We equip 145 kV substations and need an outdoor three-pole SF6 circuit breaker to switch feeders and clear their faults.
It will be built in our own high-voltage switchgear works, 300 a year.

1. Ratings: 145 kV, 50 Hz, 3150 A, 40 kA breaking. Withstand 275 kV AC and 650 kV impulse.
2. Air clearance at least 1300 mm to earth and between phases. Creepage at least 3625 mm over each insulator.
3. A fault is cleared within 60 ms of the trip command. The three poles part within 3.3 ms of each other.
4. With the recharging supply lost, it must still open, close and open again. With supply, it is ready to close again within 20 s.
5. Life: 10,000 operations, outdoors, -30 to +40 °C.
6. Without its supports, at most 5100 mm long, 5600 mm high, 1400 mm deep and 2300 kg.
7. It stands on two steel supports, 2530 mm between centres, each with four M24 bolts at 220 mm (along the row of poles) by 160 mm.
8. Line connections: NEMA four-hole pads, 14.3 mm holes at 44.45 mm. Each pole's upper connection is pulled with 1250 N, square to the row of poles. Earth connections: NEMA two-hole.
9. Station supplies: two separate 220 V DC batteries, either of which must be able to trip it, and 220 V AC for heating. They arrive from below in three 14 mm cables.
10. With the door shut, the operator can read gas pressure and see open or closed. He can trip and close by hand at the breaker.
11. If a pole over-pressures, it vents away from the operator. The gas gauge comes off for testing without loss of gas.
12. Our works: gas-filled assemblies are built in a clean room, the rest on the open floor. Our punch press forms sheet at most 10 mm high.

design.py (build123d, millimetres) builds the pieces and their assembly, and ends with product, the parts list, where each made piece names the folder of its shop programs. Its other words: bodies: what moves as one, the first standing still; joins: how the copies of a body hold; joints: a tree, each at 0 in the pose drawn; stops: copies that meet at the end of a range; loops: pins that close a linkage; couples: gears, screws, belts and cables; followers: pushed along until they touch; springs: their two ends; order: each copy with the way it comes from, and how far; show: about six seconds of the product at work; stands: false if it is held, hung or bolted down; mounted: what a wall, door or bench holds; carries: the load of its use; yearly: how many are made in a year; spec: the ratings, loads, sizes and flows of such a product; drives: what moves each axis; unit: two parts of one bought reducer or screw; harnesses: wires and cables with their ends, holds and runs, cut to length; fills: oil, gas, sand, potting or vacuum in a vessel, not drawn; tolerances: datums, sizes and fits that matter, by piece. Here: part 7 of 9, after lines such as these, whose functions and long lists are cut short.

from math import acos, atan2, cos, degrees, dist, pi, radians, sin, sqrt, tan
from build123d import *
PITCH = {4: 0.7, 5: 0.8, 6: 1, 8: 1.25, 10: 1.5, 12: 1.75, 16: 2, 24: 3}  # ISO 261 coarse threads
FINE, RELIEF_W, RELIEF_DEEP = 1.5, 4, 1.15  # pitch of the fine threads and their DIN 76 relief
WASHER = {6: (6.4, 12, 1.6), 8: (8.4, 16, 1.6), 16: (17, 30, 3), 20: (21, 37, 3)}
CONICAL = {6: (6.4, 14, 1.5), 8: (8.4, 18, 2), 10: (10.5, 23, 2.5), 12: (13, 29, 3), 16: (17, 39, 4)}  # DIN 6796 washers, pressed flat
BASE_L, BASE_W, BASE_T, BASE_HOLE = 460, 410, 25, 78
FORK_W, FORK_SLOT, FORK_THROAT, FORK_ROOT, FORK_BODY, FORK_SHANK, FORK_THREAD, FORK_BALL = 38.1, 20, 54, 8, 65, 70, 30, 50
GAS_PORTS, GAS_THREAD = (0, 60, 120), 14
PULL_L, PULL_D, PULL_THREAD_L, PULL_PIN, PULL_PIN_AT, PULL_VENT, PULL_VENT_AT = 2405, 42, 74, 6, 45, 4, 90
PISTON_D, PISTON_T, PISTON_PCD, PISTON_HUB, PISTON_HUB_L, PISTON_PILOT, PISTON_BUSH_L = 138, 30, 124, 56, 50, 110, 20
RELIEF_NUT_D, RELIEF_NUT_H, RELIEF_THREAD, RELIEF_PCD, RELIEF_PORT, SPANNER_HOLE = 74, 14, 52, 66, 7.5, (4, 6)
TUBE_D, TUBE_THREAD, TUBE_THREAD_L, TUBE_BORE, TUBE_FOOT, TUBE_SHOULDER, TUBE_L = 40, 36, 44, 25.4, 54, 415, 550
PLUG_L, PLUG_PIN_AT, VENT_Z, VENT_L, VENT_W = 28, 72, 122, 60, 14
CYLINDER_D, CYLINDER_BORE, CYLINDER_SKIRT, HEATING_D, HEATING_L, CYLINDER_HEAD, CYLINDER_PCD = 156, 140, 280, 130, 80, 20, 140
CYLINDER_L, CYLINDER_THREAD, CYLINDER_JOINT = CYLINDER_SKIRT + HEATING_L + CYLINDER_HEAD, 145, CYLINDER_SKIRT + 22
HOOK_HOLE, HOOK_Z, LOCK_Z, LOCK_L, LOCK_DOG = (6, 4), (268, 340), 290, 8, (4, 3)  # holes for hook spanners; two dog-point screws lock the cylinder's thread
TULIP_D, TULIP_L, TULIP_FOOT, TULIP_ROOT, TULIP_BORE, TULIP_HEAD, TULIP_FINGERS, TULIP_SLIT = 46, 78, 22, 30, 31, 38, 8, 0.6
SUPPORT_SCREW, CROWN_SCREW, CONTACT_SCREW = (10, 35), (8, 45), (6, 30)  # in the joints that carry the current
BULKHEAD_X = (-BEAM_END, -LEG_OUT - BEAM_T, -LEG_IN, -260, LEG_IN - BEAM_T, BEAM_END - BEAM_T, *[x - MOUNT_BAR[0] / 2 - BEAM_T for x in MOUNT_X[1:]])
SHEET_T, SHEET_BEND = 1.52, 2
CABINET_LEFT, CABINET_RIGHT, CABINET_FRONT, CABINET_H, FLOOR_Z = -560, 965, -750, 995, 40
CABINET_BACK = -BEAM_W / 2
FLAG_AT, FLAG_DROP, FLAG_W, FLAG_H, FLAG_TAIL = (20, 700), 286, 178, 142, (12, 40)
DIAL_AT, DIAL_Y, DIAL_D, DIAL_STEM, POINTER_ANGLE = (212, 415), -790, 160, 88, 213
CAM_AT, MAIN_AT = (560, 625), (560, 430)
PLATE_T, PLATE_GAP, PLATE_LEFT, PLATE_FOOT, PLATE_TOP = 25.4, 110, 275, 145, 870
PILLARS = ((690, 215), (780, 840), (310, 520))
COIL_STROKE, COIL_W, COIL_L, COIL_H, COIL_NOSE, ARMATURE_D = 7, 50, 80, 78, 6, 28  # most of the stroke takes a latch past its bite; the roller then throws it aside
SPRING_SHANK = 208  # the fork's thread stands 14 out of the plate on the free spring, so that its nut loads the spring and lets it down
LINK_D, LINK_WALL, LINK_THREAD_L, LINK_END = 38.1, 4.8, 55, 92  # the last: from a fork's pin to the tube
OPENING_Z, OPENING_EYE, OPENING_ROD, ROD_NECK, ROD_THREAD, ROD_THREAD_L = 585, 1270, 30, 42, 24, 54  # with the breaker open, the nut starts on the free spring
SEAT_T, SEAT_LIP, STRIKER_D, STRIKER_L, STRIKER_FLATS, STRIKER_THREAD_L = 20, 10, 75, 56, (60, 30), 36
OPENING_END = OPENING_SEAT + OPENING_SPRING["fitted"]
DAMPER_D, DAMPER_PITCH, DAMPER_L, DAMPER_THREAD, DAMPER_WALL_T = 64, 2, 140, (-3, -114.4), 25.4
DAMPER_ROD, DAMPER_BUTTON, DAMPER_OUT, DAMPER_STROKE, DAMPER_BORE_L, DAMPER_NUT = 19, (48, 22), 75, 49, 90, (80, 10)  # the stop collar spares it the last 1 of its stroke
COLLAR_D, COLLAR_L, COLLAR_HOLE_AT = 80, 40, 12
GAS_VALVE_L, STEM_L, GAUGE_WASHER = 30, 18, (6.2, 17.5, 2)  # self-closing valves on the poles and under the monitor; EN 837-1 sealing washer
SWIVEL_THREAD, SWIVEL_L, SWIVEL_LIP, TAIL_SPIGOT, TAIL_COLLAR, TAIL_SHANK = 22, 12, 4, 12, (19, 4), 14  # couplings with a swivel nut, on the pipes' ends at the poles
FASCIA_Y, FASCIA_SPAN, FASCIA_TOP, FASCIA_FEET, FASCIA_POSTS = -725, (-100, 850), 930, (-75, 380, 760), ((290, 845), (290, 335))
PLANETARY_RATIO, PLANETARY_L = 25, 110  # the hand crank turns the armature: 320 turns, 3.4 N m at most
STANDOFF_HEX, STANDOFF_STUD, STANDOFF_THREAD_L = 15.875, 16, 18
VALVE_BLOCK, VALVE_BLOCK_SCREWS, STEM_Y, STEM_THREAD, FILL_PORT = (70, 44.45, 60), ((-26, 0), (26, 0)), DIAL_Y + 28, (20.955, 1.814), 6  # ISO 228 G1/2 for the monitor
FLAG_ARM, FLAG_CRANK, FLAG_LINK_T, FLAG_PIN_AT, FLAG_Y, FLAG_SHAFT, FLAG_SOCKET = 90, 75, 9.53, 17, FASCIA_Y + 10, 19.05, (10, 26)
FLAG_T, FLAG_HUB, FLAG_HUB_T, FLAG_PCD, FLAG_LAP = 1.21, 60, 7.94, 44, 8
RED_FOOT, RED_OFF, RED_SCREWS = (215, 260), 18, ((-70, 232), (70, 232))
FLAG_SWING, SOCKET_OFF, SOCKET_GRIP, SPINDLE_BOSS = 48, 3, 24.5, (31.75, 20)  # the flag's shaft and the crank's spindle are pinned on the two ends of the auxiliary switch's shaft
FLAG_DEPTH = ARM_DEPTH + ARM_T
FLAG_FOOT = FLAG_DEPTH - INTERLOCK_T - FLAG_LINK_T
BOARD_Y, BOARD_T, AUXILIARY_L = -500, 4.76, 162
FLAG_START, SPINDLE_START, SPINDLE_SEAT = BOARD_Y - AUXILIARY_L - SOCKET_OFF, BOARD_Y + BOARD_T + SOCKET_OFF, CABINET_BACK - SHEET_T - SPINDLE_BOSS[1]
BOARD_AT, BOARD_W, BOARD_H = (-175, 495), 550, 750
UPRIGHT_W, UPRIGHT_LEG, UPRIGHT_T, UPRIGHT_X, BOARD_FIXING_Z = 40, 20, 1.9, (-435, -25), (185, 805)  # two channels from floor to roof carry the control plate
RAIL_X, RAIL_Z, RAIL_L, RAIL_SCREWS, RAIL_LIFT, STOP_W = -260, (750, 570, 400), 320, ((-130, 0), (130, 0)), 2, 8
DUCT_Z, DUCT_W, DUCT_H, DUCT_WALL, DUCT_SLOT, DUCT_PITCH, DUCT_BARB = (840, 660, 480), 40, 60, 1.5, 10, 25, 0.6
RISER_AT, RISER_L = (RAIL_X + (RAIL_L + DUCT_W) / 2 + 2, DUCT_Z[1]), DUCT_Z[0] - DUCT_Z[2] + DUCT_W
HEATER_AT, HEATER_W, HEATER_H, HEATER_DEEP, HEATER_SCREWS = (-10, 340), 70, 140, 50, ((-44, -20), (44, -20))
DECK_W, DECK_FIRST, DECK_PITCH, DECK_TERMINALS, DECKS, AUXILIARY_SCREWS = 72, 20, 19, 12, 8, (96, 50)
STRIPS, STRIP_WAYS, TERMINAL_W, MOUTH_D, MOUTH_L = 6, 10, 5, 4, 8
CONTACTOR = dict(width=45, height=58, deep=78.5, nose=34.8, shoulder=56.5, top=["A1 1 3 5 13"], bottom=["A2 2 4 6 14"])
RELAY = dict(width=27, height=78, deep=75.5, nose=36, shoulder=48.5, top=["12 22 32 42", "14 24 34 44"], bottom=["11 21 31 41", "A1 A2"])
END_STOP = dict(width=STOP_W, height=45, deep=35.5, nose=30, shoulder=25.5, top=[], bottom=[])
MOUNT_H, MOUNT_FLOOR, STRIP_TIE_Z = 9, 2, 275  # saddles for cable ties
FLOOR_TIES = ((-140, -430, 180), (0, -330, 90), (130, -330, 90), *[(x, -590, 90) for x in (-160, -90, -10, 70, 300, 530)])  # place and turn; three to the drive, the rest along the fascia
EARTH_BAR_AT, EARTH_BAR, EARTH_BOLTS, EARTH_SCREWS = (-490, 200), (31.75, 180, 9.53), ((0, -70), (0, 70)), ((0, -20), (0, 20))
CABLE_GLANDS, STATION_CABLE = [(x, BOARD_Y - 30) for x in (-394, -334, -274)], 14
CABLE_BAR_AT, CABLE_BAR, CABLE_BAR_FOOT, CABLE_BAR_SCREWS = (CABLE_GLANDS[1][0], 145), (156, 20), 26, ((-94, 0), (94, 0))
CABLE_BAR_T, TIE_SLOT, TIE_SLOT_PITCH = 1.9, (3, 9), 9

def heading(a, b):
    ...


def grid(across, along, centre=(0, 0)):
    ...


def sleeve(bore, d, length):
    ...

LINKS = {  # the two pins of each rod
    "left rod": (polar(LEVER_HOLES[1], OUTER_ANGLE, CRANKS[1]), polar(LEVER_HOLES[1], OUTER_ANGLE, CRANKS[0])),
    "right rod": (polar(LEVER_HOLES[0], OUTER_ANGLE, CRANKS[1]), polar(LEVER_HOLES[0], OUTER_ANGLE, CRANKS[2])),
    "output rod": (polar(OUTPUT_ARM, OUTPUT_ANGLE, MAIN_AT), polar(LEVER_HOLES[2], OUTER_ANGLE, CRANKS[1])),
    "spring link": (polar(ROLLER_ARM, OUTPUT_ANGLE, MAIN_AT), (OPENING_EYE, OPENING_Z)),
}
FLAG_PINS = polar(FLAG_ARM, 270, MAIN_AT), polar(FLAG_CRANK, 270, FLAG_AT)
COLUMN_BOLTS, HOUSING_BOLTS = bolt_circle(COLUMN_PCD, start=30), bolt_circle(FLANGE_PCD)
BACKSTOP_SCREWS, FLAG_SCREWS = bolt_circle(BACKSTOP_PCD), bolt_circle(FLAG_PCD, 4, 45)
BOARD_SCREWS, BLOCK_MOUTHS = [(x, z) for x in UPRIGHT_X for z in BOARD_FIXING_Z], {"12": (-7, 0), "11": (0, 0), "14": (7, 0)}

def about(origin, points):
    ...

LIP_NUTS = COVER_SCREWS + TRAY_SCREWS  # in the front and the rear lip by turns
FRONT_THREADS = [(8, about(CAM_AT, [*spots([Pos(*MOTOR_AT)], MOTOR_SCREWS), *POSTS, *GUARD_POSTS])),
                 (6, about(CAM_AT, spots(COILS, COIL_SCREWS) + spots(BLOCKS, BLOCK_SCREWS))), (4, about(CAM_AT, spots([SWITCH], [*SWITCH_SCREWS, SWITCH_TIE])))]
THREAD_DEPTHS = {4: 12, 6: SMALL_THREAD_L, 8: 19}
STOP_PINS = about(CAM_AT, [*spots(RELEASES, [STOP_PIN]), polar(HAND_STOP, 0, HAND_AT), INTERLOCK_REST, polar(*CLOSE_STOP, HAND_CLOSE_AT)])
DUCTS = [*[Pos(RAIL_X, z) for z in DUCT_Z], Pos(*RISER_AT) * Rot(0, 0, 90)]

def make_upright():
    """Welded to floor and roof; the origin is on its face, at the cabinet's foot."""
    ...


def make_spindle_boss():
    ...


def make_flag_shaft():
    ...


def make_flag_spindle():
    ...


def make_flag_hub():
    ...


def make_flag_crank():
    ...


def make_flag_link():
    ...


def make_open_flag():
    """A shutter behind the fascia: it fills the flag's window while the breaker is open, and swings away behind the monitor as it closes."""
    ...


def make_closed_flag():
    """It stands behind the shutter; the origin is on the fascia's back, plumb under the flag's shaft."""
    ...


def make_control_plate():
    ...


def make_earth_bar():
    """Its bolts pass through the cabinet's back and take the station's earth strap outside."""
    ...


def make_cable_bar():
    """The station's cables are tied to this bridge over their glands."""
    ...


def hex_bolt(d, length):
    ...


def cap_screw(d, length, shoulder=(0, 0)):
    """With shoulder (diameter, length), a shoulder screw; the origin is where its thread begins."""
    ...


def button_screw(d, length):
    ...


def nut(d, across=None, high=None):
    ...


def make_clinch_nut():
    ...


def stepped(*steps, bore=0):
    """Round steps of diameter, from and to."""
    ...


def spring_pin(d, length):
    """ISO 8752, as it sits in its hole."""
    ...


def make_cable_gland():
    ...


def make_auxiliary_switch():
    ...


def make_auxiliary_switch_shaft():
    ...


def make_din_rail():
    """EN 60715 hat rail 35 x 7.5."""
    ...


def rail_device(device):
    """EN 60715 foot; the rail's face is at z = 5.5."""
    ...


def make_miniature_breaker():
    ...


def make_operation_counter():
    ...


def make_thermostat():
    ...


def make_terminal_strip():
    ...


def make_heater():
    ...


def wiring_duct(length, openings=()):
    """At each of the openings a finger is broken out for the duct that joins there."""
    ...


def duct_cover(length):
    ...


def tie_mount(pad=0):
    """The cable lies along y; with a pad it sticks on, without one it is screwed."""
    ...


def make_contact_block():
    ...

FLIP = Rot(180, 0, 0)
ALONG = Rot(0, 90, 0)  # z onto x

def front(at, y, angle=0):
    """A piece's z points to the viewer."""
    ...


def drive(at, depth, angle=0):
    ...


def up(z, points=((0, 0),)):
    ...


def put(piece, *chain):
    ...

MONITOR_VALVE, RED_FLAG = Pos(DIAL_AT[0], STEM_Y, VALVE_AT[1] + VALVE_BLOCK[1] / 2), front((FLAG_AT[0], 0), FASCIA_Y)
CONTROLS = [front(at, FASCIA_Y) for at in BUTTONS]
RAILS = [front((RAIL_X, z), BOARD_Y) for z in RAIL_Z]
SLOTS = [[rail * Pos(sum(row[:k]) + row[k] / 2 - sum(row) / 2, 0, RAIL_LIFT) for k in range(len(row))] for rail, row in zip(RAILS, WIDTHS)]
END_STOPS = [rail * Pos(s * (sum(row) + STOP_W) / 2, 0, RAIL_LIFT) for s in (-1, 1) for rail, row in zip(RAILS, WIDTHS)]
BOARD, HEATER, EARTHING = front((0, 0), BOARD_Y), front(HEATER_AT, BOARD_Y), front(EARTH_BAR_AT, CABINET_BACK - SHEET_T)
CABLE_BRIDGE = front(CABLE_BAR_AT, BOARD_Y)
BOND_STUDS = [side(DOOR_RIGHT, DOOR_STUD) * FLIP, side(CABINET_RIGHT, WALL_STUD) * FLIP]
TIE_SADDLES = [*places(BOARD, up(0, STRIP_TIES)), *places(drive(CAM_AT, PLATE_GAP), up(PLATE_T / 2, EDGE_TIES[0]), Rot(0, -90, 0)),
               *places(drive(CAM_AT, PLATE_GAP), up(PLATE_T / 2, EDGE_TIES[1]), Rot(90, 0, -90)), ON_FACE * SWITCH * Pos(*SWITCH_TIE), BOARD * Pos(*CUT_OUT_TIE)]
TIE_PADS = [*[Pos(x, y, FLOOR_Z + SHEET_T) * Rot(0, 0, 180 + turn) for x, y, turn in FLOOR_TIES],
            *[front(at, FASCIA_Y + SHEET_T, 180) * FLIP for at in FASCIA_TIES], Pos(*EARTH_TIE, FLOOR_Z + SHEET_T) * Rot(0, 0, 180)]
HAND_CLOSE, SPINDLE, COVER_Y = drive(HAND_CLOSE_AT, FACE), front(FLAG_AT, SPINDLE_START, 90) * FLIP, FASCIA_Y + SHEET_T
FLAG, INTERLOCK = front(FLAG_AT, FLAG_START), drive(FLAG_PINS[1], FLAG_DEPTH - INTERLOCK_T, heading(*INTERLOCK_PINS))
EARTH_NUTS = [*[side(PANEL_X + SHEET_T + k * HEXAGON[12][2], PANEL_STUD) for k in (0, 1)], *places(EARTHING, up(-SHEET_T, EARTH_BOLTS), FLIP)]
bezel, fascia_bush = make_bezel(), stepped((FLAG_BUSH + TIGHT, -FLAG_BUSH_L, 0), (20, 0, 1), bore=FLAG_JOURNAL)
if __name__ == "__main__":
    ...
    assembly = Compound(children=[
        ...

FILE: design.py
        *put(make_contact_block(), CONTROLS, up(-SHEET_T)),  # Contact block
        *put(make_flag_shaft(), FLAG),  # Flag shaft
        *put(make_flag_spindle(), SPINDLE),  # Flag spindle
        *put(make_spindle_boss(), front(FLAG_AT, CABINET_BACK - SHEET_T)),  # Spindle boss
        *put(make_flag_crank(), drive(FLAG_AT, FLAG_FOOT, 270)),  # Flag crank
        *put(spring_pin(3, 18), [FLAG, SPINDLE], Pos(-9, 0, FLAG_PIN_AT), ALONG),  # Flag pin

        *put(make_flag_link(), drive(FLAG_PINS[0], FLAG_DEPTH, heading(*FLAG_PINS))),  # Flag link
        *put(cap_screw(6, 11, (8, 10)), drive(FLAG_PINS[0], FLAG_DEPTH)),  # Link screw
        *put(cap_screw(6, 11, (8, 16)), INTERLOCK),  # Interlock screw
        *put(fascia_bush, [front(FLAG_AT, y) for y in (FASCIA_Y, SPINDLE_SEAT)]),  # Flag bush
        *put(make_flag_hub(), front(FLAG_AT, FLAG_Y + FLAG_HUB_T, FLAG_SWING)),  # Flag hub
        *put(make_open_flag(), front(FLAG_AT, FLAG_Y, FLAG_SWING)),  # Open flag
        *put(button_screw(6, 10), front(FLAG_AT, FLAG_Y, FLAG_SWING), up(FLAG_T, FLAG_SCREWS)),  # Flag screw
        *put(make_closed_flag(), Pos(FLAG_AT[0], FASCIA_Y + SHEET_T)),  # Closed flag
        *put(button_screw(6, 12), RED_FLAG, up(0, RED_SCREWS)),  # Closed flag screw
        *put(nut(6), RED_FLAG, up(-2 * SHEET_T, RED_SCREWS), FLIP),  # Closed flag nut

        *put(make_upright(), [Pos(x, BOARD_Y + BOARD_T) for x in UPRIGHT_X]),  # Upright
        *put(make_clinch_nut(), BOARD, up(-BOARD_T - UPRIGHT_T, BOARD_SCREWS), FLIP),  # Upright nut
        *put(make_control_plate(), front(BOARD_AT, BOARD_Y + BOARD_T)),  # Control plate
        *put(button_screw(6, 12), BOARD, up(0, BOARD_SCREWS)),  # Control plate screw
        *put(make_auxiliary_switch(), front(FLAG_AT, BOARD_Y)),  # Auxiliary switch
        *put(make_auxiliary_switch_shaft(), front(FLAG_AT, BOARD_Y)),  # Auxiliary switch shaft
        *put(cap_screw(4, 10), front(FLAG_AT, BOARD_Y), up(4, grid(*AUXILIARY_SCREWS))),  # Auxiliary switch screw
        *put(make_din_rail(), RAILS),  # DIN rail
        *put(button_screw(4, 8), RAILS, up(1, RAIL_SCREWS)),  # Rail screw
        *put(make_miniature_breaker(), SLOTS[0][:3]),  # Miniature breaker
        *put(rail_device(CONTACTOR), SLOTS[0][3]),  # Motor contactor
        *put(make_operation_counter(), SLOTS[1][1]),  # Operation counter
        *put(rail_device(RELAY), SLOTS[1][2:]),  # Control relay
        *put(make_terminal_strip(), SLOTS[2]),  # Terminal strip
        *put(make_thermostat(), SLOTS[1][0]),  # Thermostat
        *put(rail_device(END_STOP), END_STOPS),  # End stop
        *put(wiring_duct(RAIL_L), BOARD, DUCTS[:3]),  # Wiring duct
        *put(duct_cover(RAIL_L), BOARD, DUCTS[:3]),  # Duct cover
        *put(wiring_duct(RISER_L, [z - RISER_AT[1] for z in DUCT_Z]), BOARD, DUCTS[3]),  # Riser duct
        *put(duct_cover(RISER_L), BOARD, DUCTS[3]),  # Riser cover
        *put(button_screw(4, 8), BOARD, DUCTS, up(MOUNT_FLOOR, RAIL_SCREWS)),  # Duct screw
        *put(make_heater(), HEATER),  # Heater
        *put(button_screw(4, 8), HEATER, up(MOUNT_FLOOR, HEATER_SCREWS)),  # Heater screw
        *put(tie_mount(), TIE_SADDLES),  # Tie saddle
        *put(button_screw(4, 8), TIE_SADDLES, up(MOUNT_FLOOR)),  # Saddle screw
        *put(tie_mount(28), TIE_PADS),  # Tie pad
        *put(make_cable_gland(), up(FLOOR_Z, CABLE_GLANDS), FLIP),  # Cable gland
        *put(nut(32, 36, 4), up(FLOOR_Z + SHEET_T, CABLE_GLANDS)),  # Gland locknut
        *put(make_cable_bar(), CABLE_BRIDGE),  # Cable bar
        *put(button_screw(6, 10), CABLE_BRIDGE, up(CABLE_BAR_T, CABLE_BAR_SCREWS)),  # Cable bar screw
        *put(make_earth_bar(), EARTHING),  # Earth bar
        *put(hex_bolt(12, 45), EARTHING, up(EARTH_BAR[2], EARTH_BOLTS)),  # Earth bolt
        *put(hex_bolt(6, 8), EARTHING, up(EARTH_BAR[2], EARTH_SCREWS)),  # Earth screw
        *put(nut(12), EARTH_NUTS),  # Earth nut
        *put(stepped((6, 0, 16)), BOND_STUDS),  # Earth stud
        *put(sleeve(*WASHER[6]), BOND_STUDS, up(SHEET_T)),  # Earth washer
        *put(nut(6), BOND_STUDS, up(SHEET_T + WASHER[6][2])),  # Earth stud nut
    ])


# ---- The product
PHASES = {"Yellow": "#f6b800 paint", "Green": "#17741f paint", "Red": "#a50d18 paint"}
GREY, BEAM_GREY, DARK, BLACK = "#8b929b paint", "#75828f paint", "#30364a paint", "#0b0b0e paint"
GLAZE, MORTAR = "#ecebdd paint", "#b9b8b0 paint"  # a fired glaze and bare cement
ZINC, STEEL, STAINLESS = "zinc steel", "steel", "stainless steel"
S235, DC01, C45, CRMO, CASE = "mild steel S235", "steel DC01", "steel C45", "alloy steel 42CrMo4", "case-hardening steel 16MnCr5"
CAST, BAR, ALU_SHEET, CUCR, WCU = "aluminium A356", "aluminium 6061-T6", "aluminium 5052-H32", "copper CuCr1Zr", "tungsten-copper contact"
LEFT, RIGHT, FRONT, BACK, BELOW, ABOVE = [-1, 0, 0], [1, 0, 0], [0, -1, 0], [0, 1, 0], [0, 0, -1], [0, 0, 1]


def made(material, finish, *names, **more):
    return {name: {"folder": name.lower().replace(" ", "_"), "material": material, "finish": finish, **more} for name in names}


def bought(what, *names, **more):
    return {name: {"bought": what, **more} for name in names}


def unit(what, material, finish, grams, **more):
    """The pieces of one bought unit, each with its mass."""
    return {name: {"bought": what, "material": material, "finish": finish, "grams": g, **more} for name, g in grams.items()}


def thread(male, d, pitch, start, end):
    start, end = ([0, 0, p] if isinstance(p, (int, float)) else list(p) for p in (start, end))
    return {"male": male, "d": d, "pitch": pitch, "from": start, "to": end}


def screw_and_washer(name, d, length, grams):
    return unit(f"screw and washer assembly DIN 6900-5: socket head M{d} x {length}, 8.8, with captive conical washer", STEEL, "blackened steel", {name: grams},
                threads=[thread(True, d, PITCH[d], 0, CONICAL[d][2] - length)])


def tube_threads(name):
    half = round(dist(*LINKS[name])) / 2 - LINK_END
    return [thread(False, FORK_THREAD, 1.5, s * half, s * (half - LINK_THREAD_L)) for s in (-1, 1)]


FORK_THREADS = [thread(True, FORK_THREAD, FINE, FORK_BODY, FORK_BODY + FORK_SHANK)]
MONITOR = "SF6 density monitor 160, -0.1 to 0.9 MPa, one alarm and two lock-out contacts, G1/2 below"
SOLENOID = f"push solenoid actuator 220 V DC 2.5 A, short duty, stroke {COIL_STROKE}, 400 N, with return spring"
MOTOR = f"planetary gear motor 220 V DC 600 W, {PLANETARY_RATIO}:1, 53 rpm, 80 N m, keyed shaft 18, square for a hand crank on the armature"
SHOCK = "industrial shock absorber M64 x 2, stroke 50, 1700 N m"
SWIVEL = "SF6 coupling DN8: solder tail for 9.5 pipe, spigot with O-ring, swivel nut M22 x 1.5"
GLAND = f"brass cable gland M32 x 1.5, IP68, its seal closed on a cable of {STATION_CABLE}"
PIECES = {
    **made(S235, BEAM_GREY, "Beam front", "Beam rear", "Bulkhead", "Spring bulkhead", "Damper bracket", "Pole seat", "Leg seat", "Leg rib", "Pipe stay", "Eye boss", "Mount bar", "Earth lug"),
    **made(DC01, BEAM_GREY, "End cover", "Drain tray"),
    **made(ALU_SHEET, BEAM_GREY, "Left floor cover", "Middle floor cover", "Right floor cover"),
    **made("porcelain", GLAZE, "Support column", "Interrupter housing"),
    **made("cement", MORTAR, "Column cement", "Housing cement"),
    **made(CAST, DARK, "Column flange", "Housing flange", "Lower terminal"),
    **{f"{phase} {name}": {"folder": folder, "material": material, "finish": finish} for phase, finish in PHASES.items()
       for name, folder, material in (("flange", "housing_flange", CAST), ("terminal", "upper_terminal", BAR), ("cap", "cap", CAST))},
    **made(BAR, GREY, "Base plate", threads=[thread(False, 16, 2, (*at, BASE_T), (*at, 0)) for at in COLUMN_BOLTS]),
    **made(BAR, GREY, "Cylinder flange", "Cylinder boss"),
    **made(S235, BEAM_GREY, "Blast duct", "Blast flange"),
    **made(CAST, "aluminium", "Crank housing", "Contact shield"),
    **made(CAST, "silver", "Lower support", "Upper support"),
    **made(BAR, "silver", "Contact bridge", "Main contact"),
    **made(BAR, "aluminium", "Seal gland", "Partition", "Spring guide", "Abutment", "Spring plate", "Flag link"),
    **made(BAR, "aluminium", "Piston", threads=[thread(True, RELIEF_THREAD, FINE, -PISTON_HUB_L, RELIEF_NUT_H - PISTON_HUB_L)]),
    **made(BAR, "aluminium", "Relief nut", threads=[thread(False, RELIEF_THREAD, FINE, 0, RELIEF_NUT_H)]),
    **made(BAR, "silver", "Puffer cylinder", threads=[thread(False, CYLINDER_THREAD, FINE, CYLINDER_SKIRT, CYLINDER_JOINT)]),
    **made(BAR, "silver", "Heating chamber", threads=[thread(False, TUBE_THREAD, FINE, CYLINDER_L - CYLINDER_HEAD, CYLINDER_L), thread(True, CYLINDER_THREAD, FINE, CYLINDER_SKIRT, CYLINDER_JOINT)]),
    **made(ALU_SHEET, "aluminium", "Sieve plate", "Diagram plate", "Drive guard", "Control plate"),
    **made("aluminium 7075-T6", "aluminium", "Pull rod fork", threads=FORK_THREADS),
    **made("filament-wound GRP", "#b7b25e plastic", "Pull rod", threads=[thread(False, FORK_THREAD, 1.5, z, z + FORK_SHANK) for z in (0, PULL_L - 2 * FORK_BODY - FORK_SHANK)]),
    **made("PTFE", "white plastic", "Piston band", "Main nozzle", "Auxiliary nozzle"),
    **made("stainless steel 304", STAINLESS, "Valve plate", "Relief plate", "Vent screen", "Seal washer"),
    **made(CUCR, "silver", "Finger crown"),
    **made(CUCR, "copper", "Arcing pin"),
    **made(WCU, "copper", "Arcing tip", "Tulip tip"),
    **made(CUCR, "copper", "Tulip", threads=[thread(False, TUBE_THREAD, FINE, 0, TULIP_FOOT)]),
    **made(CRMO, STEEL, "Actuating tube", threads=[thread(True, TUBE_THREAD, FINE, TUBE_L - TUBE_THREAD_L, TUBE_L), thread(False, FORK_THREAD, FINE, TUBE_FOOT, TUBE_FOOT + PLUG_L)]),
    **made(CRMO, "blackened steel", "Tube eye", threads=[thread(True, FORK_THREAD, FINE, TUBE_FOOT, TUBE_FOOT + PLUG_L)]),
    **made("stainless steel 420", STAINLESS, "Clevis pin"),
    **made(CRMO, "blackened steel", "Inner lever", "Cam shaft", "Main shaft", "Pinion shaft", "Roller cheek", "Latch arm", "Crank pin"),
    **made(CRMO, "chrome", "Spring rod", threads=[thread(True, ROD_THREAD, FINE, OPENING_END - OPENING_EYE + SEAT_T, OPENING_END - OPENING_EYE + SEAT_T + ROD_THREAD_L)]),
    **made(CASE, "chrome", "Pole shaft"),
    **made(CASE, "blackened steel", "Cam", "Latch", "Latch post", "Roller", "Roller pin", "Roller stud", "Charging pinion", "Motor pinion", "Reduction gear"),
    **made(CRMO, ZINC, "Pole lever", "End lever", "Output lever"),
    **made(C45, ZINC, "Seat ring", "Connecting rod", "Charging wheel", "Spring seat"),
    **made(C45, ZINC, "Stop collar", threads=[thread(False, DAMPER_D, DAMPER_PITCH, 0, COLLAR_L)]),
    **made(C45, ZINC, "Link fork", threads=FORK_THREADS),
    **made(C45, ZINC, "Spring fork", threads=[thread(True, FORK_THREAD, FINE, FORK_BODY, FORK_BODY + SPRING_SHANK)]),
    **made(C45, ZINC, "Striker nut", threads=[thread(False, ROD_THREAD, FINE, 0, STRIKER_THREAD_L)]),
    **made(BAR, "aluminium", "Phase tube", threads=tube_threads("left rod")),
    **made(S235, ZINC, "Output tube", threads=tube_threads("output rod")),
    **made(S235, ZINC, "Spring tube", threads=tube_threads("spring link")),
    **made(S235, ZINC, "End washer", "Cam spacer", "Cheek spacer", "Roller spacer", "Gear spacer", "Switch cam", "Latch block", "Flag shaft", "Flag spindle", "Flag crank"),
    **made(S235, ZINC, "Stud washer", "Flag hub", "Interlock bar", "Trip shaft", "Trip finger", "Close finger", "Crank shutter"),
    **made(S235, ZINC, "Close shaft", folder="trip_shaft"),
    **made(S235, GREY, "Upright", "Spindle boss"),
    **made("free-cutting steel 11SMnPb30", ZINC, "Pillar", threads=[thread(True, 16, 2, 0, -24)]),
    **made(BAR, "aluminium", "Rear plate", threads=[thread(False, 16, 2, (*at, 0), (*at, PLATE_T)) for at in about(CAM_AT, PILLARS)]),
    **made(BAR, "aluminium", "Front plate", threads=[thread(False, 8, 1.25, (*at, PLATE_T), (*at, PLATE_T - THREAD_DEPTHS[8])) for at in FRONT_THREADS[0][1]]),
    **made(BAR, "aluminium", "Fascia post", "Fascia stay", "Guard post", threads=[thread(True, 8, 1.25, 0, -STANDOFF_STUD)]),
    **made("spring steel", BLACK, "Closing spring", "Opening spring"),
    **made("spring steel", "blackened steel", "Latch spring", "Relief spring"),
    **made("acetal (POM)", "white plastic", "Guide ring"),
    **made(DC01, GREY, "Cabinet shell", "Cabinet back", "Door frame", "Cabinet floor", "Side panel", "Door"),
    **made(S235, GREY, "Window frame", "Door lug", "Dog boss", "Padlock staple", "Lifting strap"),
    **made("brass C360", "brass", "Door dog"),
    **made("foam", "black rubber", "Door gasket", "Panel gasket", "Window gasket"),  # closed-cell EPDM sponge
    **made("PC", "clear", "Window pane", "Sight pane"),
    **made(ALU_SHEET, GREY, "Cylinder shell"),
    **made(CAST, GREY, "Cylinder lid"),
    **made(ALU_SHEET, BLACK, "Fascia", "Drive cover", "Crank plate"),
    **made(BAR, BLACK, "Valve block"),
    **made(ALU_SHEET, "#d8431a paint", "Closed flag"),
    **made(ALU_SHEET, PHASES["Green"], "Open flag"),
    **made(ALU_SHEET, PHASES["Yellow"], "Charge flag"),
    **made("galvanised steel DX51D", ZINC, "Cable bar"),
    **made("copper ETP", "tin-plated copper", "Earth bar"),
    **made("copper", "copper", "Pole pipe", "Beam pipe", "Monitor pipe"),

    **bought("ISO4017 M6x12", "End cover bolt", "Foot bolt", "Blast bolt"), **bought("ISO4017 M6x55", "Tray bolt"), **bought("ISO4017 M8x25", "Strap bolt"),
    **bought("ISO4017 M8x65", "Lid bolt"), **bought("ISO4017 M12x25", "End bolt", "Panel bolt"), **bought("ISO4017 M16x25", "Cabinet bolt"),
    **bought("ISO4017 M16x50", "Column bolt", finish=DARK), **bought("ISO4017 M16x50", "Drive bolt"), **bought("ISO4017 M16x60", "Base bolt"),
    **bought("ISO4017 M20x80", "Flange bolt", finish=DARK), **bought("ISO4032 M20", "Flange nut", finish=DARK), **bought("ISO7089 M20", "Flange washer", finish=DARK),
    **{f"{phase} {name}": {"bought": what, "finish": finish} for phase, finish in PHASES.items()  # painted with the head they hold
       for name, what in (("bolt", "ISO4017 M20x100"), ("nut", "ISO4032 M20"), ("washer", "ISO7089 M20"))},
    **bought("ISO4762 M4x10", "Auxiliary switch screw"), **bought("ISO4762 M4x25", "Switch screw", "Crank switch screw"), **bought("ISO4026 M8x20", "Cam set screw"),
    **bought("ISO4762 M6x12", "Valve block screw"), **bought("ISO4762 M6x20", "Disc screw"), **bought("ISO4762 M8x65", "Backstop screw"), **bought("ISO10642 M10x25", "Stud screw"),
    **bought("ISO4762 M6x40", "Piston screw"), **bought("ISO4762 M6x65", "Sieve screw"), **bought("ISO4762 M6x80", "Block screw"), **bought("ISO4762 M6x90", "Coil screw"),
    **bought("ISO4762 M8x16", "Fascia screw", "Guard screw", finish="blackened steel"), **bought("ISO4762 M8x25", "Gland screw", "Motor screw"), **bought("ISO4762 M8x30", "Case screw", "Guide screw"),
    **bought("ISO4762 M8x45", "Cylinder screw"), **bought("ISO4762 M12x35", "Abutment screw"),
    **bought("ISO7380 M6x10", "Cover screw", "Flag screw", "Charge flag screw", "Cable bar screw"), **bought("ISO7380 M6x12", "Control plate screw", "Closed flag screw"), **bought("ISO7380 M6x12", "Diagram screw", finish="blackened steel"),
    **bought("ISO7380 M4x8", "Rail screw", "Duct screw", "Saddle screw", "Heater screw"),
    **bought("ISO4017 M12x45", "Earth bolt"), **bought("ISO4017 M6x8", "Earth screw", "Clip screw"), **bought("STUD M6x16", "Earth stud"), **bought("ISO7089 M6", "Earth washer"),
    **bought("ISO4032 M4", "Crank switch nut"), **bought("ISO4032 M5", "Window nut"), **bought("ISO4032 M6", "Diagram nut", "Earth stud nut", "Shutter nut", "Closed flag nut"), **bought("ISO4032 M8", "Strap nut", "Lid nut"),
    **bought("ISO4032 M12", "Earth nut"), **bought("ISO4032 M16", "Base nut", "Column nut", "Arcing pin nut"),
    **bought("ISO4035 M30x1.5", "Lock nut"), **bought("ISO7089 M16", "Column washer", "Base washer"),
    **bought("ROD M16x85", "Column stud"), **bought("STUD M5x16", "Window stud"),
    **bought("CLINCH M6", "Clinch nut", "Lip nut", "End cover nut", "Blast nut", "Upright nut"),
    **{name: {"bought": f"slotted spring pin ISO 8752 {size}, heavy duty", "material": "spring steel", "finish": "blackened steel", "grams": grams}
       for name, size, grams in (("Flag pin", "3 x 18", 0.6), ("Guide peg", "6 x 12", 1.6), ("Tube pin", "6 x 35", 4.6), ("Pull rod pin", "6 x 40", 5.3),
                                 ("Handle pin", "4 x 24", 1.4), ("Interlock pin", "6 x 40", 5.3), ("Arm pin", "8 x 90", 21))},
    **bought("ISO2338 10x90", "Stop pin"), **bought("ISO2338 10x20", "Terminal dowel"), **bought("DIN137 M12", "Wave washer"),
    **unit("deep groove ball bearing 6208 C3, 40 x 80 x 18", STEEL, STEEL, {"Pinion bearing outer": 250, "Pinion bearing inner": 120}),
    **bought("ORING 182x5.7", "Column O-ring"), **bought("ORING 325x5.7", "Housing O-ring"), **bought("ORING 59x3", "Gland O-ring"),
    **bought("ORING 405x4", "Cylinder O-ring"), **bought("ORING 86x3", "Disc O-ring"),
    **unit("O-ring 190 x 4, EPDM 70", "rubber EPDM", "black rubber", {"Case O-ring": 9}),
    **unit("O-ring 457 x 4, EPDM 70", "rubber EPDM", "black rubber", {"Base O-ring": 21}),
    **screw_and_washer("Support screw", *SUPPORT_SCREW, 37), **screw_and_washer("Crown screw", *CROWN_SCREW, 25), **screw_and_washer("Contact screw", *CONTACT_SCREW, 10),
    **unit("conical spring washer DIN 6796 M12", "spring steel", ZINC, {"End lock washer": 12.4}),
    **unit("conical spring washer DIN 6796 M16", "spring steel", ZINC, {"Arcing pin washer": 30}),
    **unit("garter spring, coil 5, wire 0.8, ends screwed together, free bore 95, 57 N at 129", "stainless spring steel 301", STAINLESS, {"Crown spring": 30}, flexible=True),
    **unit("garter spring, coil 4, wire 0.7, ends screwed together, free bore 23, 45 N at 31", "stainless spring steel 301", STAINLESS, {"Tulip spring": 5}, flexible=True),
    **unit("slotted locking ring M64 x 2, sold with the shock absorber", STEEL, ZINC, {"Damper nut": 135}, threads=[thread(False, DAMPER_D, DAMPER_PITCH, 0, DAMPER_NUT[1])]),
    **unit("rotary shaft seal 40 x 62 x 7, 10 bar, EPDM", "rubber EPDM", "black rubber", {"Shaft seal": 22}),
    **unit("rubber plug grommet for a hole of 42, bore 9.5", "rubber EPDM", "black rubber", {"Pipe grommet": 15}),
    **unit("rubber cable grommet for a hole of 16, bore 11", "rubber EPDM", "black rubber", {"Lead grommet": 1.3}),
    **unit("shoulder screw ISO 7379, 8 x 10, M6, 12.9", STEEL, "blackened steel", {"Shutter pivot": 11}, threads=[thread(True, 6, 1, 0, -11)]),
    **unit("shoulder screw 8 x 20, M6, ISO 7379, 12.9", STEEL, ZINC, {"Shutter knob": 15}, threads=[thread(True, 6, 1, 0, -11)]),
    **unit("shoulder screw 5 x 6, M4, 12.9", STEEL, "blackened steel", {"Valve screw": 3}, threads=[thread(True, 4, 0.7, 0, -8)]),
    **unit("shoulder screw 8 x 10, M6, ISO 7379, 12.9", STEEL, "blackened steel", {"Link screw": 11}, threads=[thread(True, 6, 1, 0, -11)]),
    **unit("shoulder screw 8 x 16, M6, ISO 7379, 12.9", STEEL, "blackened steel", {"Interlock screw": 13}, threads=[thread(True, 6, 1, 0, -11)]),
    **unit("dog-point set screw ISO 4028, M6 x 8", STEEL, "blackened steel", {"Lock screw": 1.2}, threads=[thread(True, 6, 1, 0, LOCK_L - LOCK_DOG[1])]),
    **unit("parallel key DIN 6885 A, 12 x 8 x 45", C45, STEEL, {"Backstop key": 32}),
    **unit("one-hole pipe clip for 9.5 pipe", STEEL, ZINC, {"Pipe clip": 8}),
    **unit("lever handle 90 long, bore 12 with cross hole", "aluminium", "red paint", {"Trip handle": 65}),
    **unit("black lever handle 90 long, bore 12 with cross hole", "aluminium", "dark grey paint", {"Close handle": 65}),
    **unit("shoulder screw 12 x 12, M10, ISO 7379, stainless A2", "stainless steel 304", STAINLESS, {"Dog screw": 35}, threads=[thread(True, 10, 1.5, 0, -16)]),
    **unit("spacer sleeve 6.4 x 12 x 50", "aluminium", "aluminium", {"Sieve post": 11}),
    **unit("spacer sleeve 6.4 x 12 x 45", "aluminium", "aluminium", {"Tray post": 10}),
    **unit("composite thrust washer 40.2 x 62 x 1.5", "steel strip with bronze and PTFE lining", "tin-plated steel", {"Thrust washer": 20}),
    **unit("flanged plain bush 12 x 14 x 9", "POM", "black plastic", {"Flag bush": 0.8}),
    **unit("flanged plain bush, bore 12, 14 x 9", "POM", "black plastic", {"Trip bush": 0.8}),
    **unit("hexagon weld nut DIN 929 M12", S235, GREY, {"Weld nut": 14}, threads=[thread(False, 12, 1.75, 0, 10)]),
    **unit("eye bolt DIN580 M24, 1800 kg, steel C15E, zinc-plated", "forged steel C15E", ZINC, {"Eye bolt": 809}, threads=[thread(True, 24, 3, -36, 0)]),
    **unit("shaft circlip DIN 471 20 x 1.2, groove 19 x 1.3", "spring steel", "blackened steel", {"Pin circlip": 1.3}, flexible=True),
    **unit("shaft circlip DIN 471 25 x 1.2, groove 23.9 x 1.3", "spring steel", "blackened steel", {"Drive circlip": 1.9}, flexible=True),
    **unit("shaft circlip DIN 471 30 x 1.5, groove 28.6 x 1.6", "spring steel", "blackened steel", {"Crank circlip": 3.3}, flexible=True),
    **unit("bore circlip DIN 472 62 x 2, groove 65 x 2.15", "stainless spring steel 301", STAINLESS, {"Seal circlip": 11}, flexible=True),
    **unit("wrapped composite bush 20 x 23 x 15", "steel strip with bronze and PTFE lining", "tin-plated steel", {"Pin bush": 11}),
    **unit("wrapped composite bush 30 x 34 x 15", "steel strip with bronze and PTFE lining", "tin-plated steel", {"Guide bush": 23, "Crank bush": 23}),
    **unit("wrapped composite bush 40 x 44 x 20", "steel strip with bronze and PTFE lining", "tin-plated steel", {"Piston bush": 40}),
    **unit("caged needle bearing 40 x 47 x 20 in a drawn cup", STEEL, STEEL, {"Front needle cup": 27, "Front needles": 26}),
    **unit("caged needle bearing 30 x 37 x 20 in a drawn cup", STEEL, STEEL, {"Rear needle cup": 21, "Rear needles": 19}),
    **unit("full-complement needle bearing HN2520, 25 x 32 x 20 in a drawn cup", STEEL, STEEL, {"Small needle cup": 17, "Small needles": 23}),
    **unit("cylindrical roller bearing NJ212, 60 x 110 x 22", STEEL, STEEL, {"Shaft bearing outer": 600, "Shaft bearing inner": 280}),
    **unit("sprag freewheel CSK40, 40 x 80 x 22, 325 N m", STEEL, STEEL, {"Freewheel": 500}),
    **unit("sprag backstop with its own ball bearings, keyed bore 40, six holes on 108, 125 x 50, 900 N m", STEEL, STEEL, {"Backstop outer": 2900, "Backstop inner": 800}),
    **unit("molecular sieve 13X, 1 kg in a bag", "zeolite", "white plastic", {"Sieve bag": 1000}),
    **unit("flanged bursting disc DN80, 1.1 MPa", "stainless steel 316", STAINLESS, {"Bursting disc": 480}),
    **unit("push-on pipe cap for a tube of 127, UV-stable", "LDPE", "black plastic", {"Blast cap": 28}, flexible=True),
    **unit("louvred contact band 25 x 0.3, 425 long, silvered, 170 louvres of 35 A", "beryllium copper", "silver", {"Sliding contact": 35}, flexible=True),
    **unit("screw plug M14 x 1.5 with seal", "brass", "brass", {"Gas plug": 35}, threads=[thread(True, GAS_THREAD, 1.5, 0, -12)]),
    **unit("compression union M14 x 1.5 for 9.5 pipe, with seal", "brass", "brass", {"Pipe union": 65}, threads=[thread(True, GAS_THREAD, 1.5, 0, -12)]),
    **unit("straight compression coupling for 9.5 pipe", "brass", "brass", {"Pipe coupling": 80}),
    **unit("self-closing SF6 valve DN8, stud M14 x 1.5 with seal, mouth M22 x 1.5", "brass", "brass", {"Pole valve": 110},
           threads=[thread(True, GAS_THREAD, FINE, 0, -12), thread(True, SWIVEL_THREAD, FINE, GAS_VALVE_L - SWIVEL_L - 4, GAS_VALVE_L)]),
    **unit(SWIVEL, "brass", "brass", {"Coupling tail": 33}),
    **unit(SWIVEL, "brass", "brass", {"Coupling nut": 50}, threads=[thread(False, SWIVEL_THREAD, FINE, -SWIVEL_L, TAIL_COLLAR[1])]),
    **unit("self-closing SF6 gauge valve G1/2, with seal and swivel nut", "brass", "blackened steel", {"Monitor valve": 160},
           threads=[thread(True, *STEM_THREAD, 0, -14), thread(False, *STEM_THREAD, GAS_VALVE_L - 2, GAS_VALVE_L - STEM_L - GAUGE_WASHER[2])]),
    **unit("gauge sealing washer EN 837-1 for G1/2, 6.2 x 17.5 x 2", "copper", "copper", {"Monitor washer": 3.8}),
    **unit("self-sealing SF6 fill coupling DN8 with cap, M14 x 1.5", "brass", "blackened steel", {"Fill coupling": 190}, threads=[thread(True, GAS_THREAD, 1.5, 0, -12)]),
    **unit("screw plug M20 x 1.5", "stainless steel 304", STAINLESS, {"Grease plug": 95}, threads=[thread(True, 20, 1.5, 0, -12)]),
    **unit("breather drain M20 x 1.5", "stainless steel 304", STAINLESS, {"Breather": 120}, threads=[thread(True, 20, 1.5, 0, -12)]),
    **unit(SHOCK, STEEL, "blackened steel", {"Damper body": 2408}, threads=[thread(True, DAMPER_D, DAMPER_PITCH, *DAMPER_THREAD)]),
    **unit(SHOCK, "hardened steel", "chrome", {"Damper rod": 562}),
    **unit(MOTOR, STEEL, "dark grey paint", {"Motor case": 6200, "Motor shaft": 330, "Motor armature": 370}),
    **unit(SOLENOID, STEEL, ZINC, {"Release coil": 1600, "Coil plunger": 180}),
    **unit("compact pre-wired position switch with roller plunger, 1 NC 2 NO, 220 V DC", "PA6-GF30", "red plastic", {"Limit switch body": 95, "Limit switch plunger": 13}),
    **unit("compact pre-wired safety position switch with roller plunger, 1 NC, positive opening, 220 V DC", "PA6-GF30", "red plastic", {"Crank switch body": 95, "Crank switch plunger": 13}),
    **unit("rotary auxiliary switch 8 NO 8 NC with through shaft, 220 V DC 10 A", "PA6-GF30 V0", "dark grey plastic", {"Auxiliary switch": 900, "Auxiliary switch shaft": 120}),
    **unit("weld-on hinge with drop profile, 100 long, pin 9", S235, GREY, {"Hinge lower half": 93, "Hinge upper half": 58}),
    **unit(MONITOR, "stainless steel 304", BLACK, {"Monitor case": 1500}, threads=[thread(True, *STEM_THREAD, (0, -DIAL_STEM, DIAL_Y - STEM_Y), (0, -DIAL_STEM - STEM_L, DIAL_Y - STEM_Y))]),
    **unit(MONITOR, "aluminium", "white paint", {"Monitor dial": 60}),
    **unit(MONITOR, "aluminium", BLACK, {"Monitor pointer": 3}),
    **unit("industrial push button 22 mm, momentary, flush", "PA6", "black plastic", {"Push button barrel": 12}, threads=[thread(True, 22, 1.5, -1, -14)]),
    **unit("industrial push button 22 mm, momentary, flush", "PC", "grey plastic", {"Push button": 3}),
    **unit("selector switch 22 mm, local and remote", "PA6", "black plastic", {"Selector barrel": 12}, threads=[thread(True, 22, 1.5, -1, -14)]),
    **unit("selector switch 22 mm, local and remote", "PA6", "grey plastic", {"Selector knob": 6}),
    **unit("changeover contact block with ring nut, spring terminals at the back, 220 V DC", "PA6", "grey plastic", {"Contact block": 30}, threads=[thread(False, 22, 1.5, 0, -14)]),
    **unit(f"DIN rail 35 x 7.5, EN 60715, {RAIL_L} long", STEEL, ZINC, {"DIN rail": 105}),
    **unit("circuit breaker 2-pole C6 250 V AC and DC", "PA6-GF30 V0", "light grey plastic", {"Miniature breaker": 136}),
    **unit("contactor 3-pole 9 A, coil 220 V DC", "PA6-GF30 V0", "light grey plastic", {"Motor contactor": 130}),
    **unit("relay 4 changeover contacts on a rail socket, coil 220 V DC", "PA6-GF30 V0", "light grey plastic", {"Control relay": 95}),
    **unit("strip of 10 rail terminals 2.5 mm2 24 A", "PA6-GF30 V0", "light grey plastic", {"Terminal strip": 70}),
    **unit("impulse counter for a rail, 6 digits, no reset, 220 V DC", "PA6-GF30 V0", "light grey plastic", {"Operation counter": 75}),
    **unit(f"slotted wiring duct 40 x 60 with snap-on cover, {RAIL_L} long", "PVC", "grey plastic", {"Wiring duct": 105, "Duct cover": 38}),
    **unit(f"slotted wiring duct 40 x 60 with snap-on cover, {RISER_L} long", "PVC", "grey plastic", {"Riser duct": 130, "Riser cover": 48}),
    **unit("cable tie mount 22 x 16 for a screw M4", "PA6", "black plastic", {"Tie saddle": 2.5}),
    **unit("self-adhesive cable tie mount 28 x 28", "PA6", "black plastic", {"Tie pad": 4}),
    **unit("rail thermostat 0 to 60 C, 250 V 10 A", "PA6-GF30 V0", "light grey plastic", {"Thermostat": 40}),
    **unit("self-limiting PTC cabinet heater 220 V 100 W, with silicone cable", "aluminium", "aluminium", {"Heater": 500}),
    **unit("screwed end clamp for a 35 mm rail", "PA6-GF30 V0", "grey plastic", {"End stop": 10}),
    **unit(GLAND, "brass", "nickel-plated", {"Cable gland": 130}, threads=[thread(True, 32, 1.5, 0, -8)]),
    **unit("brass locknut M32 x 1.5", "brass", "nickel-plated", {"Gland locknut": 8.3}, threads=[thread(False, 32, 1.5, 0, 4)]),
}


def of(name, *numbers):
    return [f"{name}-{n}" for n in numbers]


def lot(name, count, index=0):
    """The copies of one pattern; index counts the patterns."""
    return of(name, *range(index * count + 1, (index + 1) * count + 1))


def each(index, *names):
    return [f"{name}-{index + 1}" for name in names]


def one(*names):
    return each(0, *names)


def point(at, y):
    return [at[0], y, at[1]]


def xyz(place):
    return list(place.position)


POLE_NAMES = "ABC"
OUTER_LEVERS = of("Pole lever", 1, 2) + one("End lever")
OUTER_BUSHES = [of("Pin bush", 8), of("Pin bush", 7, 9, 12), of("Pin bush", 10)]
TUBES = dict(zip(LINKS, of("Phase tube", 1, 2) + one("Output tube", "Spring tube")))
FITTINGS = [of("Gas plug", 1, 2) + of("Pole valve", 1), of("Pole valve", 2, 3, 4), of("Gas plug", 3, 4) + of("Pole valve", 5)]
RELEASE_NAMES, COIL_NAMES = ("trip latch", "close latch"), ("trip coil", "second trip coil", "close coil")
DOG_NAMES, BUTTON_NAMES = ("lower dog", "upper dog"), ("close button", "open button")

DEVICES = [lot("Miniature breaker", 3) + one("Motor contactor"), one("Thermostat", "Operation counter") + lot("Control relay", 3), lot("Terminal strip", STRIPS)]
BEAM_FITTINGS = lot("Bulkhead", len(BULKHEAD_X)) + one("Spring bulkhead", "Damper bracket") + lot("Pole seat", 3)
LIFTING_WALLS, END_WALLS = ["Bulkhead-2", "Spring bulkhead-1"], of("Bulkhead", 6, 1)
FRONT_NUTS, REAR_NUTS = (lot("Lip nut", len(LIP_NUTS))[k::2] for k in (0, 1))

# The rollers turn on their needles, and the reduction gear rests on its freewheel while the breaker closes; each is listed with what carries it
BODIES = {
    "frame": one("Beam front"),
    "cam shaft": one("Cam shaft", "Cam", "Switch cam", "Cam set screw", "Charging wheel", "Crank pin", "Crank circlip", "Charge flag", "Charge flag screw") + lot("Cam spacer", 2) + of("Roller stud", 2) + of("Shaft bearing inner", 1, 3)
    + each(2, "Roller", "Small needle cup", "Small needles", "Drive circlip") + each(4, "End washer", "End lock washer", "End bolt") + of("Stud washer", 2, 3) + of("Stud screw", 2, 3),
    "pinion shaft": one("Pinion shaft", "Charging pinion", "Reduction gear", "Freewheel", "Gear spacer", "Backstop inner", "Backstop key") + lot("Pinion bearing inner", 2)
    + each(5, "End washer", "End lock washer", "End bolt"),
    "motor": one("Motor shaft", "Motor pinion"),
    "armature": one("Motor armature"),
    "connecting rod": one("Connecting rod", "Crank bush") + of("Pin bush", 15),
    "spring plate": one("Spring plate", "Spring fork") + lot("Guide ring", 2) + lot("Guide peg", 2) + of("Lock nut", 9, 10) + each(14, "Clevis pin", "Pin circlip"),
    "main shaft": one("Main shaft", "Roller spacer", "Roller pin", "Latch arm", "Arm pin", "Roller stud", "Stud washer", "Stud screw", "Output lever", "Link screw") + of("Shaft bearing inner", 2, 4) + of("Pin bush", 11, 13)
    + each(3, "End washer", "End lock washer", "End bolt") + [c for k in (0, 1) for c in each(k, "Roller cheek", "Cheek spacer", "Roller", "Small needle cup", "Small needles", "Drive circlip")],
    "spring rod": one("Spring rod", "Spring seat", "Striker nut") + of("Pin bush", 14),
    "damper": one("Damper rod"),
    "limit switch": one("Limit switch plunger"),
    "flag": one("Flag shaft", "Flag spindle", "Flag crank", "Flag hub", "Open flag", "Auxiliary switch shaft", "Interlock screw") + lot("Flag pin", 2) + lot("Flag screw", 4),
    "flag link": one("Flag link"),
    "interlock": one("Interlock bar"),
    "hand trip": one("Trip shaft", "Trip finger", "Trip handle", "Handle pin"),
    "hand close": one("Close shaft", "Close finger", "Close handle") + of("Handle pin", 2),
    "crank shutter": one("Crank shutter", "Shutter knob"),
    "crank switch": one("Crank switch plunger"),
    "door": one("Door", "Window frame", "Window gasket", "Window pane", "Vent screen", "Diagram plate") + lot("Hinge upper half", 3) + lot("Door lug", 3)
    + lot("Window stud", 8) + lot("Window nut", 8) + lot("Diagram screw", 4) + lot("Diagram nut", 4) + one("Earth stud", "Earth washer", "Earth stud nut"),
    **{name: [TUBES[name]] + lot("Link fork", 2, k) + lot("Lock nut", 2, k) + lot("Clevis pin", 2, k + 3) + lot("Pin circlip", 2, k + 3) for k, name in enumerate(LINKS)},
    **{name: each(k, "Latch") + each(k + 3, "Small needle cup") + lot("Interlock pin", k) for k, name in enumerate(RELEASE_NAMES)},
    **{name: each(k, "Coil plunger") for k, name in enumerate(COIL_NAMES)},
    **{name: each(k, "Door dog") for k, name in enumerate(DOG_NAMES)},
    **{name: each(k, "Push button") for k, name in enumerate(BUTTON_NAMES)},
    "selector": one("Selector knob"),
}
for p, pole in enumerate(POLE_NAMES):
    BODIES |= {
        f"crank {pole}": each(p, "Pole shaft", "Inner lever", "End washer", "End lock washer", "End bolt", "Front needles", "Rear needles") + [OUTER_LEVERS[p]] + OUTER_BUSHES[p] + each(2 * p, "Pin bush"),
        f"pull rod {pole}": each(p, "Pull rod") + [c for name in ("Pull rod fork", "Pull rod pin", "Clevis pin", "Pin circlip") for c in lot(name, 2, p)],
        f"contact {pole}": each(p, "Actuating tube", "Tube eye", "Tube pin", "Partition", "Puffer cylinder", "Heating chamber", "Tulip", "Tulip spring", "Auxiliary nozzle", "Main nozzle", "Main contact")
        + each(2 * p + 1, "Pin bush") + lot("Contact screw", 6, p) + lot("Valve screw", 3, 2 * p + 1) + lot("Tulip tip", TULIP_FINGERS, p) + lot("Lock screw", 2, p),
        f"refill valve {pole}": each(2 * p, "Valve plate"),
        f"check valve {pole}": each(2 * p + 1, "Valve plate"),
        f"relief valve {pole}": each(p, "Relief plate"),
    }


def joined(how, copies, hosts):
    """Each copy to its host; several copies may share one."""
    return [[copy, hosts[k * len(hosts) // len(copies)], how] for k, copy in enumerate(copies)]


TOP_FLANGES = one(*[f"{phase} flange" for phase in PHASES])
JOINS = [
    *joined("weld", BEAM_FITTINGS + lot("Leg seat", 2) + lot("Leg rib", 4) + lot("Eye boss", 2) + lot("Mount bar", 3) + one("Beam rear"), one("Beam front")),
    *joined("weld", BEAM_FITTINGS + lot("Leg seat", 2) + lot("Leg rib", 4) + lot("Eye boss", 2) + lot("Earth lug", 2) + lot("Pipe stay", 4), one("Beam rear")),
    *joined("weld", lot("Eye boss", 2), LIFTING_WALLS),
    *joined("weld", lot("Blast flange", 3), lot("Blast duct", 3)),
    *joined("weld", lot("Leg rib", 4), lot("Leg seat", 2)),
    *joined("weld", of("Bulkhead", 2, 3, 5) + one("Spring bulkhead"), lot("Leg seat", 2)),
    *joined("weld", of("Bulkhead", 7, 8), of("Mount bar", 2, 3)),
    *joined("weld", one("Cabinet back", "Door frame", "Cabinet floor") + lot("Weld nut", 4), one("Cabinet shell")),
    *joined("weld", one("Cabinet back", "Door frame"), one("Cabinet floor")),
    *joined("weld", lot("Hinge lower half", 3) + lot("Dog boss", 2) + one("Padlock staple"), one("Door frame")),
    *joined("weld", lot("Hinge upper half", 3) + lot("Door lug", 3), one("Door")),
    *joined("weld", lot("Window stud", 8), one("Window frame")),
    *joined("weld", lot("Cylinder flange", 2) + lot("Cylinder boss", 2), one("Cylinder shell")),
    *joined("weld", one("Flag crank", "Flag hub", "Trip finger", "Close finger"), one("Flag spindle", "Flag shaft", "Trip shaft", "Close shaft")),
    *joined("weld", lot("Upright", 2) * 2, one("Cabinet floor", "Cabinet shell")),
    *joined("weld", one("Spindle boss"), one("Cabinet back")),
    *joined("glue", lot("Column cement", 6), lot("Support column", 3)),  # cement holds by the gravelled heads and the flanges' grooves
    *joined("glue", lot("Column cement", 6), lot("Column flange", 6)),
    *joined("glue", lot("Housing cement", 6), lot("Interrupter housing", 3)),
    *joined("glue", of("Housing cement", 1, 3, 5, 2, 4, 6), lot("Housing flange", 3) + TOP_FLANGES),
    *joined("glue", one("Door gasket", "Sight pane", "Vent screen"), one("Door frame", "Drive cover", "Door")),
    *joined("glue", lot("Pull rod fork", 6), lot("Pull rod", 3)),
    *joined("glue", lot("End bolt", 6), lot("Pole shaft", 3) + one("Main shaft", "Cam shaft", "Pinion shaft")),  # thread locker, on these and on the other screws that turn or shake
    *joined("glue", lot("Valve screw", 18), [seat for p in range(3) for seat in each(p, "Piston", "Partition")]),
    *joined("glue", lot("Piston screw", 18), lot("Lower support", 3)),
    *joined("glue", lot("Relief nut", 3) + lot("Dog screw", 2) + one("Link screw", "Interlock screw"), lot("Piston", 3) + lot("Dog boss", 2) + one("Latch arm", "Flag crank")),
    *joined("glue", one("Striker nut", "Cam set screw", "Charge flag screw", "Shutter knob"), one("Spring rod", "Switch cam", "Crank pin", "Crank shutter")),
    *joined("glue", lot("Heating chamber", 3) + lot("Tulip", 3), lot("Actuating tube", 3) * 2),
    *joined("glue", lot("Lock screw", 6), lot("Puffer cylinder", 3)),
    *joined("glue", lot("Stud screw", 3), lot("Roller stud", 2) + one("Crank pin")),
    *joined("glue", lot("Backstop screw", 6) + lot("Flag screw", 4), one("Rear plate") * 6 + one("Flag hub") * 4),
    *joined("glue", lot("Coil screw", 6) + lot("Block screw", 4) + lot("Motor screw", 4) + lot("Switch screw", 2), one("Front plate")),
    *joined("glue", lot("Drive bolt", 7) + lot("Guide screw", 3), lot("Pillar", 3) + of("Mount bar", 2, 2, 3, 3) + one("Spring guide") * 3),
    *joined("glue", lot("Abutment screw", 8), one("Rear plate", "Front plate")),
    *joined("press", lot("Pull rod pin", 6), lot("Pull rod fork", 6)),
    *joined("press", of("Pin bush", 1, 3, 5, 2, 4, 6), lot("Inner lever", 3) + lot("Tube eye", 3)),
    *joined("press", lot("Guide peg", 2), one("Spring plate")),
    *joined("press", lot("Tube pin", 3), lot("Tube eye", 3)),
    *joined("weld", lot("Arcing tip", 3), lot("Arcing pin", 3)),  # by electron beam, which leaves the aged copper-chromium hard
    *joined("weld", lot("Tulip tip", 3 * TULIP_FINGERS), lot("Tulip", 3)),
    *joined("press", lot("Terminal dowel", 12), [plate for p, phase in enumerate(PHASES) for plate in each(p, "Lower terminal") + one(f"{phase} terminal")]),
    *joined("press", one("Latch arm", "Arm pin", "Backstop key", "Handle pin", "Interlock pin", "Trip bush"), one("Main shaft", "Main shaft", "Pinion shaft", "Trip shaft") + ["Latch-2", "Fascia-1"]),
    *[join for bushes, lever_copy in zip(OUTER_BUSHES, OUTER_LEVERS) for join in joined("press", bushes, [lever_copy])],
    *joined("press", of("Pin bush", 11, 13, 14, 15) + one("Crank bush"), one("Output lever", "Output lever", "Spring rod", "Connecting rod", "Connecting rod")),
    *joined("press", lot("Shaft seal", 6), lot("Seal gland", 3)),
    *joined("press", lot("Front needle cup", 3) + lot("Rear needle cup", 3), lot("Seal gland", 3) + lot("Crank housing", 3)),
    *joined("press", lot("Piston bush", 6), lot("Piston", 3)),
    *joined("press", lot("Small needle cup", 5), lot("Roller", 3) + lot("Latch", 2)),
    *joined("press", lot("Guide bush", 2), one("Spring guide")),
    *joined("press", lot("Stop pin", len(STOP_PINS)), one("Front plate")),
    *joined("press", lot("Roller stud", 2) + one("Crank pin", "Freewheel", "Freewheel", "Backstop inner", "Flag pin", "Flag bush", "Motor pinion"),
            one("Latch arm", "Charging wheel", "Charging wheel", "Reduction gear", "Pinion shaft", "Pinion shaft", "Flag shaft", "Fascia", "Motor shaft")),
    *joined("press", of("Shaft bearing inner", 1, 3, 2, 4) + lot("Pinion bearing inner", 2), one("Cam shaft", "Main shaft", "Pinion shaft")),
    *joined("press", each(1, "Handle pin", "Trip bush", "Flag pin", "Flag bush"), one("Close shaft", "Fascia", "Flag spindle", "Spindle boss")),
    *joined("press", lot("Upright nut", 4), lot("Upright", 2)),  # these, the nuts below and the earth studs clinch themselves into the sheet
    *joined("press", lot("Clinch nut", 3), one("Cabinet floor")),
    *joined("press", FRONT_NUTS + REAR_NUTS, one("Beam front", "Beam rear")),
    *joined("press", lot("End cover nut", 8), END_WALLS),
    *joined("press", lot("Blast nut", 12), one("Beam rear")),
    *joined("press", lot("Blast cap", 3), lot("Blast duct", 3)),
    *joined("crimp", one("Pipe union", "Pipe coupling", "Pipe coupling"), one("Monitor pipe", "Monitor pipe", "Beam pipe")),  # compression ferrules, drawn tight by the unions' nuts
    *joined("solder", lot("Coupling tail", 5), of("Pole pipe", 1, 1) + one("Beam pipe") + of("Pole pipe", 2, 2)),
    *joined("press", lot("Earth stud", 2), one("Door", "Cabinet shell")),
    *joined("glue", lot("Tie pad", len(TIE_PADS)), one("Cabinet floor") * len(FLOOR_TIES) + one("Fascia", "Fascia", "Cabinet floor")),
    *joined("snap", lot("Duct cover", 3) + one("Riser cover"), lot("Wiring duct", 3) + one("Riser duct")),
    *joined("clamp", of("End stop", 1, 4, 2, 5, 3, 6), lot("DIN rail", 3)),
]


def hinge(moves, on, at, axis=BACK, name=None, **more):
    return {"name": name or moves, "type": "hinge", "on": on, "moves": moves, "at": at, "axis": axis, **more}


def slide(moves, on, at, axis, start, end, **more):
    return {"name": moves, "type": "slide", "on": on, "moves": moves, "at": at, "axis": axis, "range": [start, end], **more}


def loop(first, second, at):
    return {"between": [first, second], "at": at, "axis": BACK}


def stop(joint, at, first, second):
    return {"joint": joint, "at": at, "between": [first, second]}


def way_of(place, direction):
    return [round(c, 6) for c in (place * Pos(*direction)).position - place.position]
